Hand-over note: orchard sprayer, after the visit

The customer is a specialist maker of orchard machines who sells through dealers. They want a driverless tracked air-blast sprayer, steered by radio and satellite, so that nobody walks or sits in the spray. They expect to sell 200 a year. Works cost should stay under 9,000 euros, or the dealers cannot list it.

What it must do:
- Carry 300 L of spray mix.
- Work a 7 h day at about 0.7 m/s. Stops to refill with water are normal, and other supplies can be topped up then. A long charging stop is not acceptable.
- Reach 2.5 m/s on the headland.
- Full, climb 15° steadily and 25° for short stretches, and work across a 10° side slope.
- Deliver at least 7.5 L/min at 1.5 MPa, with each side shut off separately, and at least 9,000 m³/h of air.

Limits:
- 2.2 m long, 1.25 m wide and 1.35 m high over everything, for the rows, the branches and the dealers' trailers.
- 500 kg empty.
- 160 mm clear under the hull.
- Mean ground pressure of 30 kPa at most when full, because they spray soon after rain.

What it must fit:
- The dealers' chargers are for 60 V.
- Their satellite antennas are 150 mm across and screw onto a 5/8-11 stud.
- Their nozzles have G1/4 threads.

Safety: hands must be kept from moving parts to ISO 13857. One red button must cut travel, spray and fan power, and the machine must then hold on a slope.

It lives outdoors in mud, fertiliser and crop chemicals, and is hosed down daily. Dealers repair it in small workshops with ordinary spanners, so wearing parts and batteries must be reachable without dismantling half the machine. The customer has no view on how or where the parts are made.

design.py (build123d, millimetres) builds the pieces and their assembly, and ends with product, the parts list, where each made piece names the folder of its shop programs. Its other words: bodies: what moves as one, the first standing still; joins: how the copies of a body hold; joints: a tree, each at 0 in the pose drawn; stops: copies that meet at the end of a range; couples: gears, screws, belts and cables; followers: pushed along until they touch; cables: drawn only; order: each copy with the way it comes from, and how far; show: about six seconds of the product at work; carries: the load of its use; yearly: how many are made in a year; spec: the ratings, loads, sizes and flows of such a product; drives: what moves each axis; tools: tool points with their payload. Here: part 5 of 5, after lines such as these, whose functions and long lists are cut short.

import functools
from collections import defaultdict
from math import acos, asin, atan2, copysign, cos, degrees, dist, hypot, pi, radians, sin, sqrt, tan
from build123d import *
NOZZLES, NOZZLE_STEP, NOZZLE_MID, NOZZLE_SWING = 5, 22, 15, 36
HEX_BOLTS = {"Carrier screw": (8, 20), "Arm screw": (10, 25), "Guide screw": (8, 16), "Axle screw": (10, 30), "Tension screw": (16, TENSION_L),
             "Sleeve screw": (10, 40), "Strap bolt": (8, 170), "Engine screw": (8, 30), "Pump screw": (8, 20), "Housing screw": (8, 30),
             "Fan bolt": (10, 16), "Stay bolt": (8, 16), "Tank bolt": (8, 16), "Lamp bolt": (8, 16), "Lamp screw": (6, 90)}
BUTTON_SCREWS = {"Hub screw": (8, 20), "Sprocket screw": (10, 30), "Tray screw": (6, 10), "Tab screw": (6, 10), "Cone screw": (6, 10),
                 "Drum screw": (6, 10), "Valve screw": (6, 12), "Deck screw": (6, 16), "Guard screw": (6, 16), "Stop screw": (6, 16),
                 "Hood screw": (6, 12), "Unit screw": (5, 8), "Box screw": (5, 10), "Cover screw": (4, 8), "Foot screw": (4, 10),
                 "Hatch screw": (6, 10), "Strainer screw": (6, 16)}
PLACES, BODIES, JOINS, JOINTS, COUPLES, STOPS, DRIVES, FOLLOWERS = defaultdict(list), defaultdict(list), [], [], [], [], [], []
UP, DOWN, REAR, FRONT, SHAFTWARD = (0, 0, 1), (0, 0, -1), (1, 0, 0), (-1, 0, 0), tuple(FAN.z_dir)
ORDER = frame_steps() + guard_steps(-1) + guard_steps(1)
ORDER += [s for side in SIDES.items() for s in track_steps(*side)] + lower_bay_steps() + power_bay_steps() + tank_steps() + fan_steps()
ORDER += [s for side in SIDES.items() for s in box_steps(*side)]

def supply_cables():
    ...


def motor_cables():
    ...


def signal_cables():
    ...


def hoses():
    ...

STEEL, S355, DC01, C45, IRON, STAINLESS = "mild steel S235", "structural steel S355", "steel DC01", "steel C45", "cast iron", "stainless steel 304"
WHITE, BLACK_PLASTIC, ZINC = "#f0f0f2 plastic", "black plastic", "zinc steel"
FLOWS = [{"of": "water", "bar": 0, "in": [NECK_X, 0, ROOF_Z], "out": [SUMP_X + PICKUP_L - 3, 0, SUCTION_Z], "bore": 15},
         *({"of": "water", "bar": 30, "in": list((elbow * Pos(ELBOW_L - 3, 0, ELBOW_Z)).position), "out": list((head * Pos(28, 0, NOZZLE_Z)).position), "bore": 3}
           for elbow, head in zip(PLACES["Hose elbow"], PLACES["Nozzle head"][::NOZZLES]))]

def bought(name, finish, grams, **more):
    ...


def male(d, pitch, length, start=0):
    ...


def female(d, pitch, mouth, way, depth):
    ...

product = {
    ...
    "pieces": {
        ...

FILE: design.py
        "Fuse": bought("fuse block 80 V with ways of 25 A and 5 A and a minus stud", BLACK_PLASTIC, 120),
        "Converter": bought("DC converter 60 V to 12 V 15 A", "aluminium", 300),
        "Isolator": bought("battery isolator switch 80 V 200 A", "red plastic", 200),
        "Display": bought("snap-in battery and level display 12 V", "#101820 plastic", 30, material="ABS"),
        "Key switch": bought("three-position key switch 22 mm (off, filling, working), 12 V 5 A, key free in the first two", "#5a2838 plastic", 45, threads=[male(22, 1, 16)]),
        "Stop button": bought("emergency stop button 22 mm, two NC contacts, 5 A", "#d8283c plastic", 60, threads=[male(22, 1, 16)]),
        "Charge socket": bought("charging socket 22 mm, 80 V 20 A, with cap", BLACK_PLASTIC, 50, threads=[male(22, 1, 16)]),
        "Switch nut": bought("panel nut M22 x 1", ZINC, 6, threads=[female(22, 1, (0, 0, 0), UP, 4)]),
        "Standoff": {"bought": "STANDOFF M3x10"},
        "Board screw": {"bought": "ISO7045 M3x6"},
        "M8 washer": {"bought": "ISO7089 M8"},
        "M12 washer": bought("heavy washer DIN 7349 M12", ZINC, 27, material=STEEL),
        "M12 lock nut": {"bought": "ISO7040 M12"},
        "M6 lock nut": {"bought": "ISO7040 M6"},
        "M16 lock nut": {"bought": "ISO7040 M16"},
        "M16 nut": {"bought": "ISO4032 M16"},
        "M8 lock nut": {"bought": "ISO7040 M8"},
        **{name: {"bought": f"ISO4017 M{d}x{length}"} for name, (d, length) in HEX_BOLTS.items()},
        **{name: {"bought": f"ISO7380 M{d}x{length} A2", "finish": "stainless steel"} for name, (d, length) in BUTTON_SCREWS.items()},
    },
    "bodies": dict(BODIES),
    "joins": JOINS,
    "joints": JOINTS,
    "stops": STOPS,
    "couples": COUPLES,
    "drives": DRIVES,
    "followers": FOLLOWERS,
    "tools": [{"on": "Tank-1", "at": [-330, 0, 680], "payload_kg": 300}],
    # The water bears evenly on the deck through the tank's floor, and the deck on four cross tubes and the rails
    "carries": [{"on": ["Tank deck-1"], "newtons": 2950}],
    # Rails and what they feed:
    # 60 V, 130 A at the controllers' limits (tracks 40 A each, fan 50 A): four fused packs (2 x 6 mm2) and the generator (50 A, 2 x 10 mm2, fuse 63 A) >
    #   busbar box, fuse 160 A > isolator > contactor (25 mm2) > busbar box, fuses 63 A > three motor controllers (2 x 10 mm2). Each twin cable carries its own return.
    #   Behind the isolator the fuse block feeds the charging socket (25 A) and the converter (5 A); their return is a 4 mm2 lead to the busbar box.
    #   Each controller has one cable for its motor's phases (3 x 10 mm2; 64 A rated, 102 A peak) and one for the Hall sensors and, on the tracks, the brake.
    # 12 V, 15 A: converter > control board, whose plugs feed lamp and camera (1.3 A), level sensor, display, satellite receiver and, with CAN, radio and controllers.
    # RUN, 12 V, 4 A, behind key switch and stop button: the contactor's coil (0.5 A), two section valves (0.5 A each), the pump clutch (2 A), starter and ignition relays,
    #   and each controller's safe-torque-off input, which also opens its brake output. So a stop drops the brakes whatever the coasting motors feed into the bus.
    #   The board switches the ignition relay too: the remote, or a lost link, stops the engine.
    #   The key's filling position leaves the section valves and the safe-torque-off inputs dead, while engine and pump run and the generator charges the packs.
    "cables": supply_cables() + motor_cables() + signal_cables() + hoses(),
    "order": ORDER,
    "show": [
        {"move": {"left sprocket": 300, "right sprocket": 300, "fan": 1080, "engine": 1800}, "seconds": 2.5, "steady": True},
        {"move": {**{f"nozzle {k + 1}": NOZZLE_SWING for k in range(2 * NOZZLES)}, "fan": 1620, "engine": 2700}, "seconds": 1.2, "steady": True},
        {"move": {"left sprocket": 120, "right sprocket": 480, "fan": 2520, "engine": 4200}, "seconds": 2.3, "steady": True},
    ],
    # The packs' 6 kWh drive the machine for 7 h at 0.7 m/s. The engine, whose fuel is topped up with the water, gives 1.9 kW to the pump at 3 MPa
    # and 3.3 kW to the generator for the fan's 2.8: 5.2 of its 6.3 kW.
    "spec": {"size": [2000, 1100, 1200], "grams": 500000, "volts": 60, "run_hours": 7, "flows": FLOWS},
}
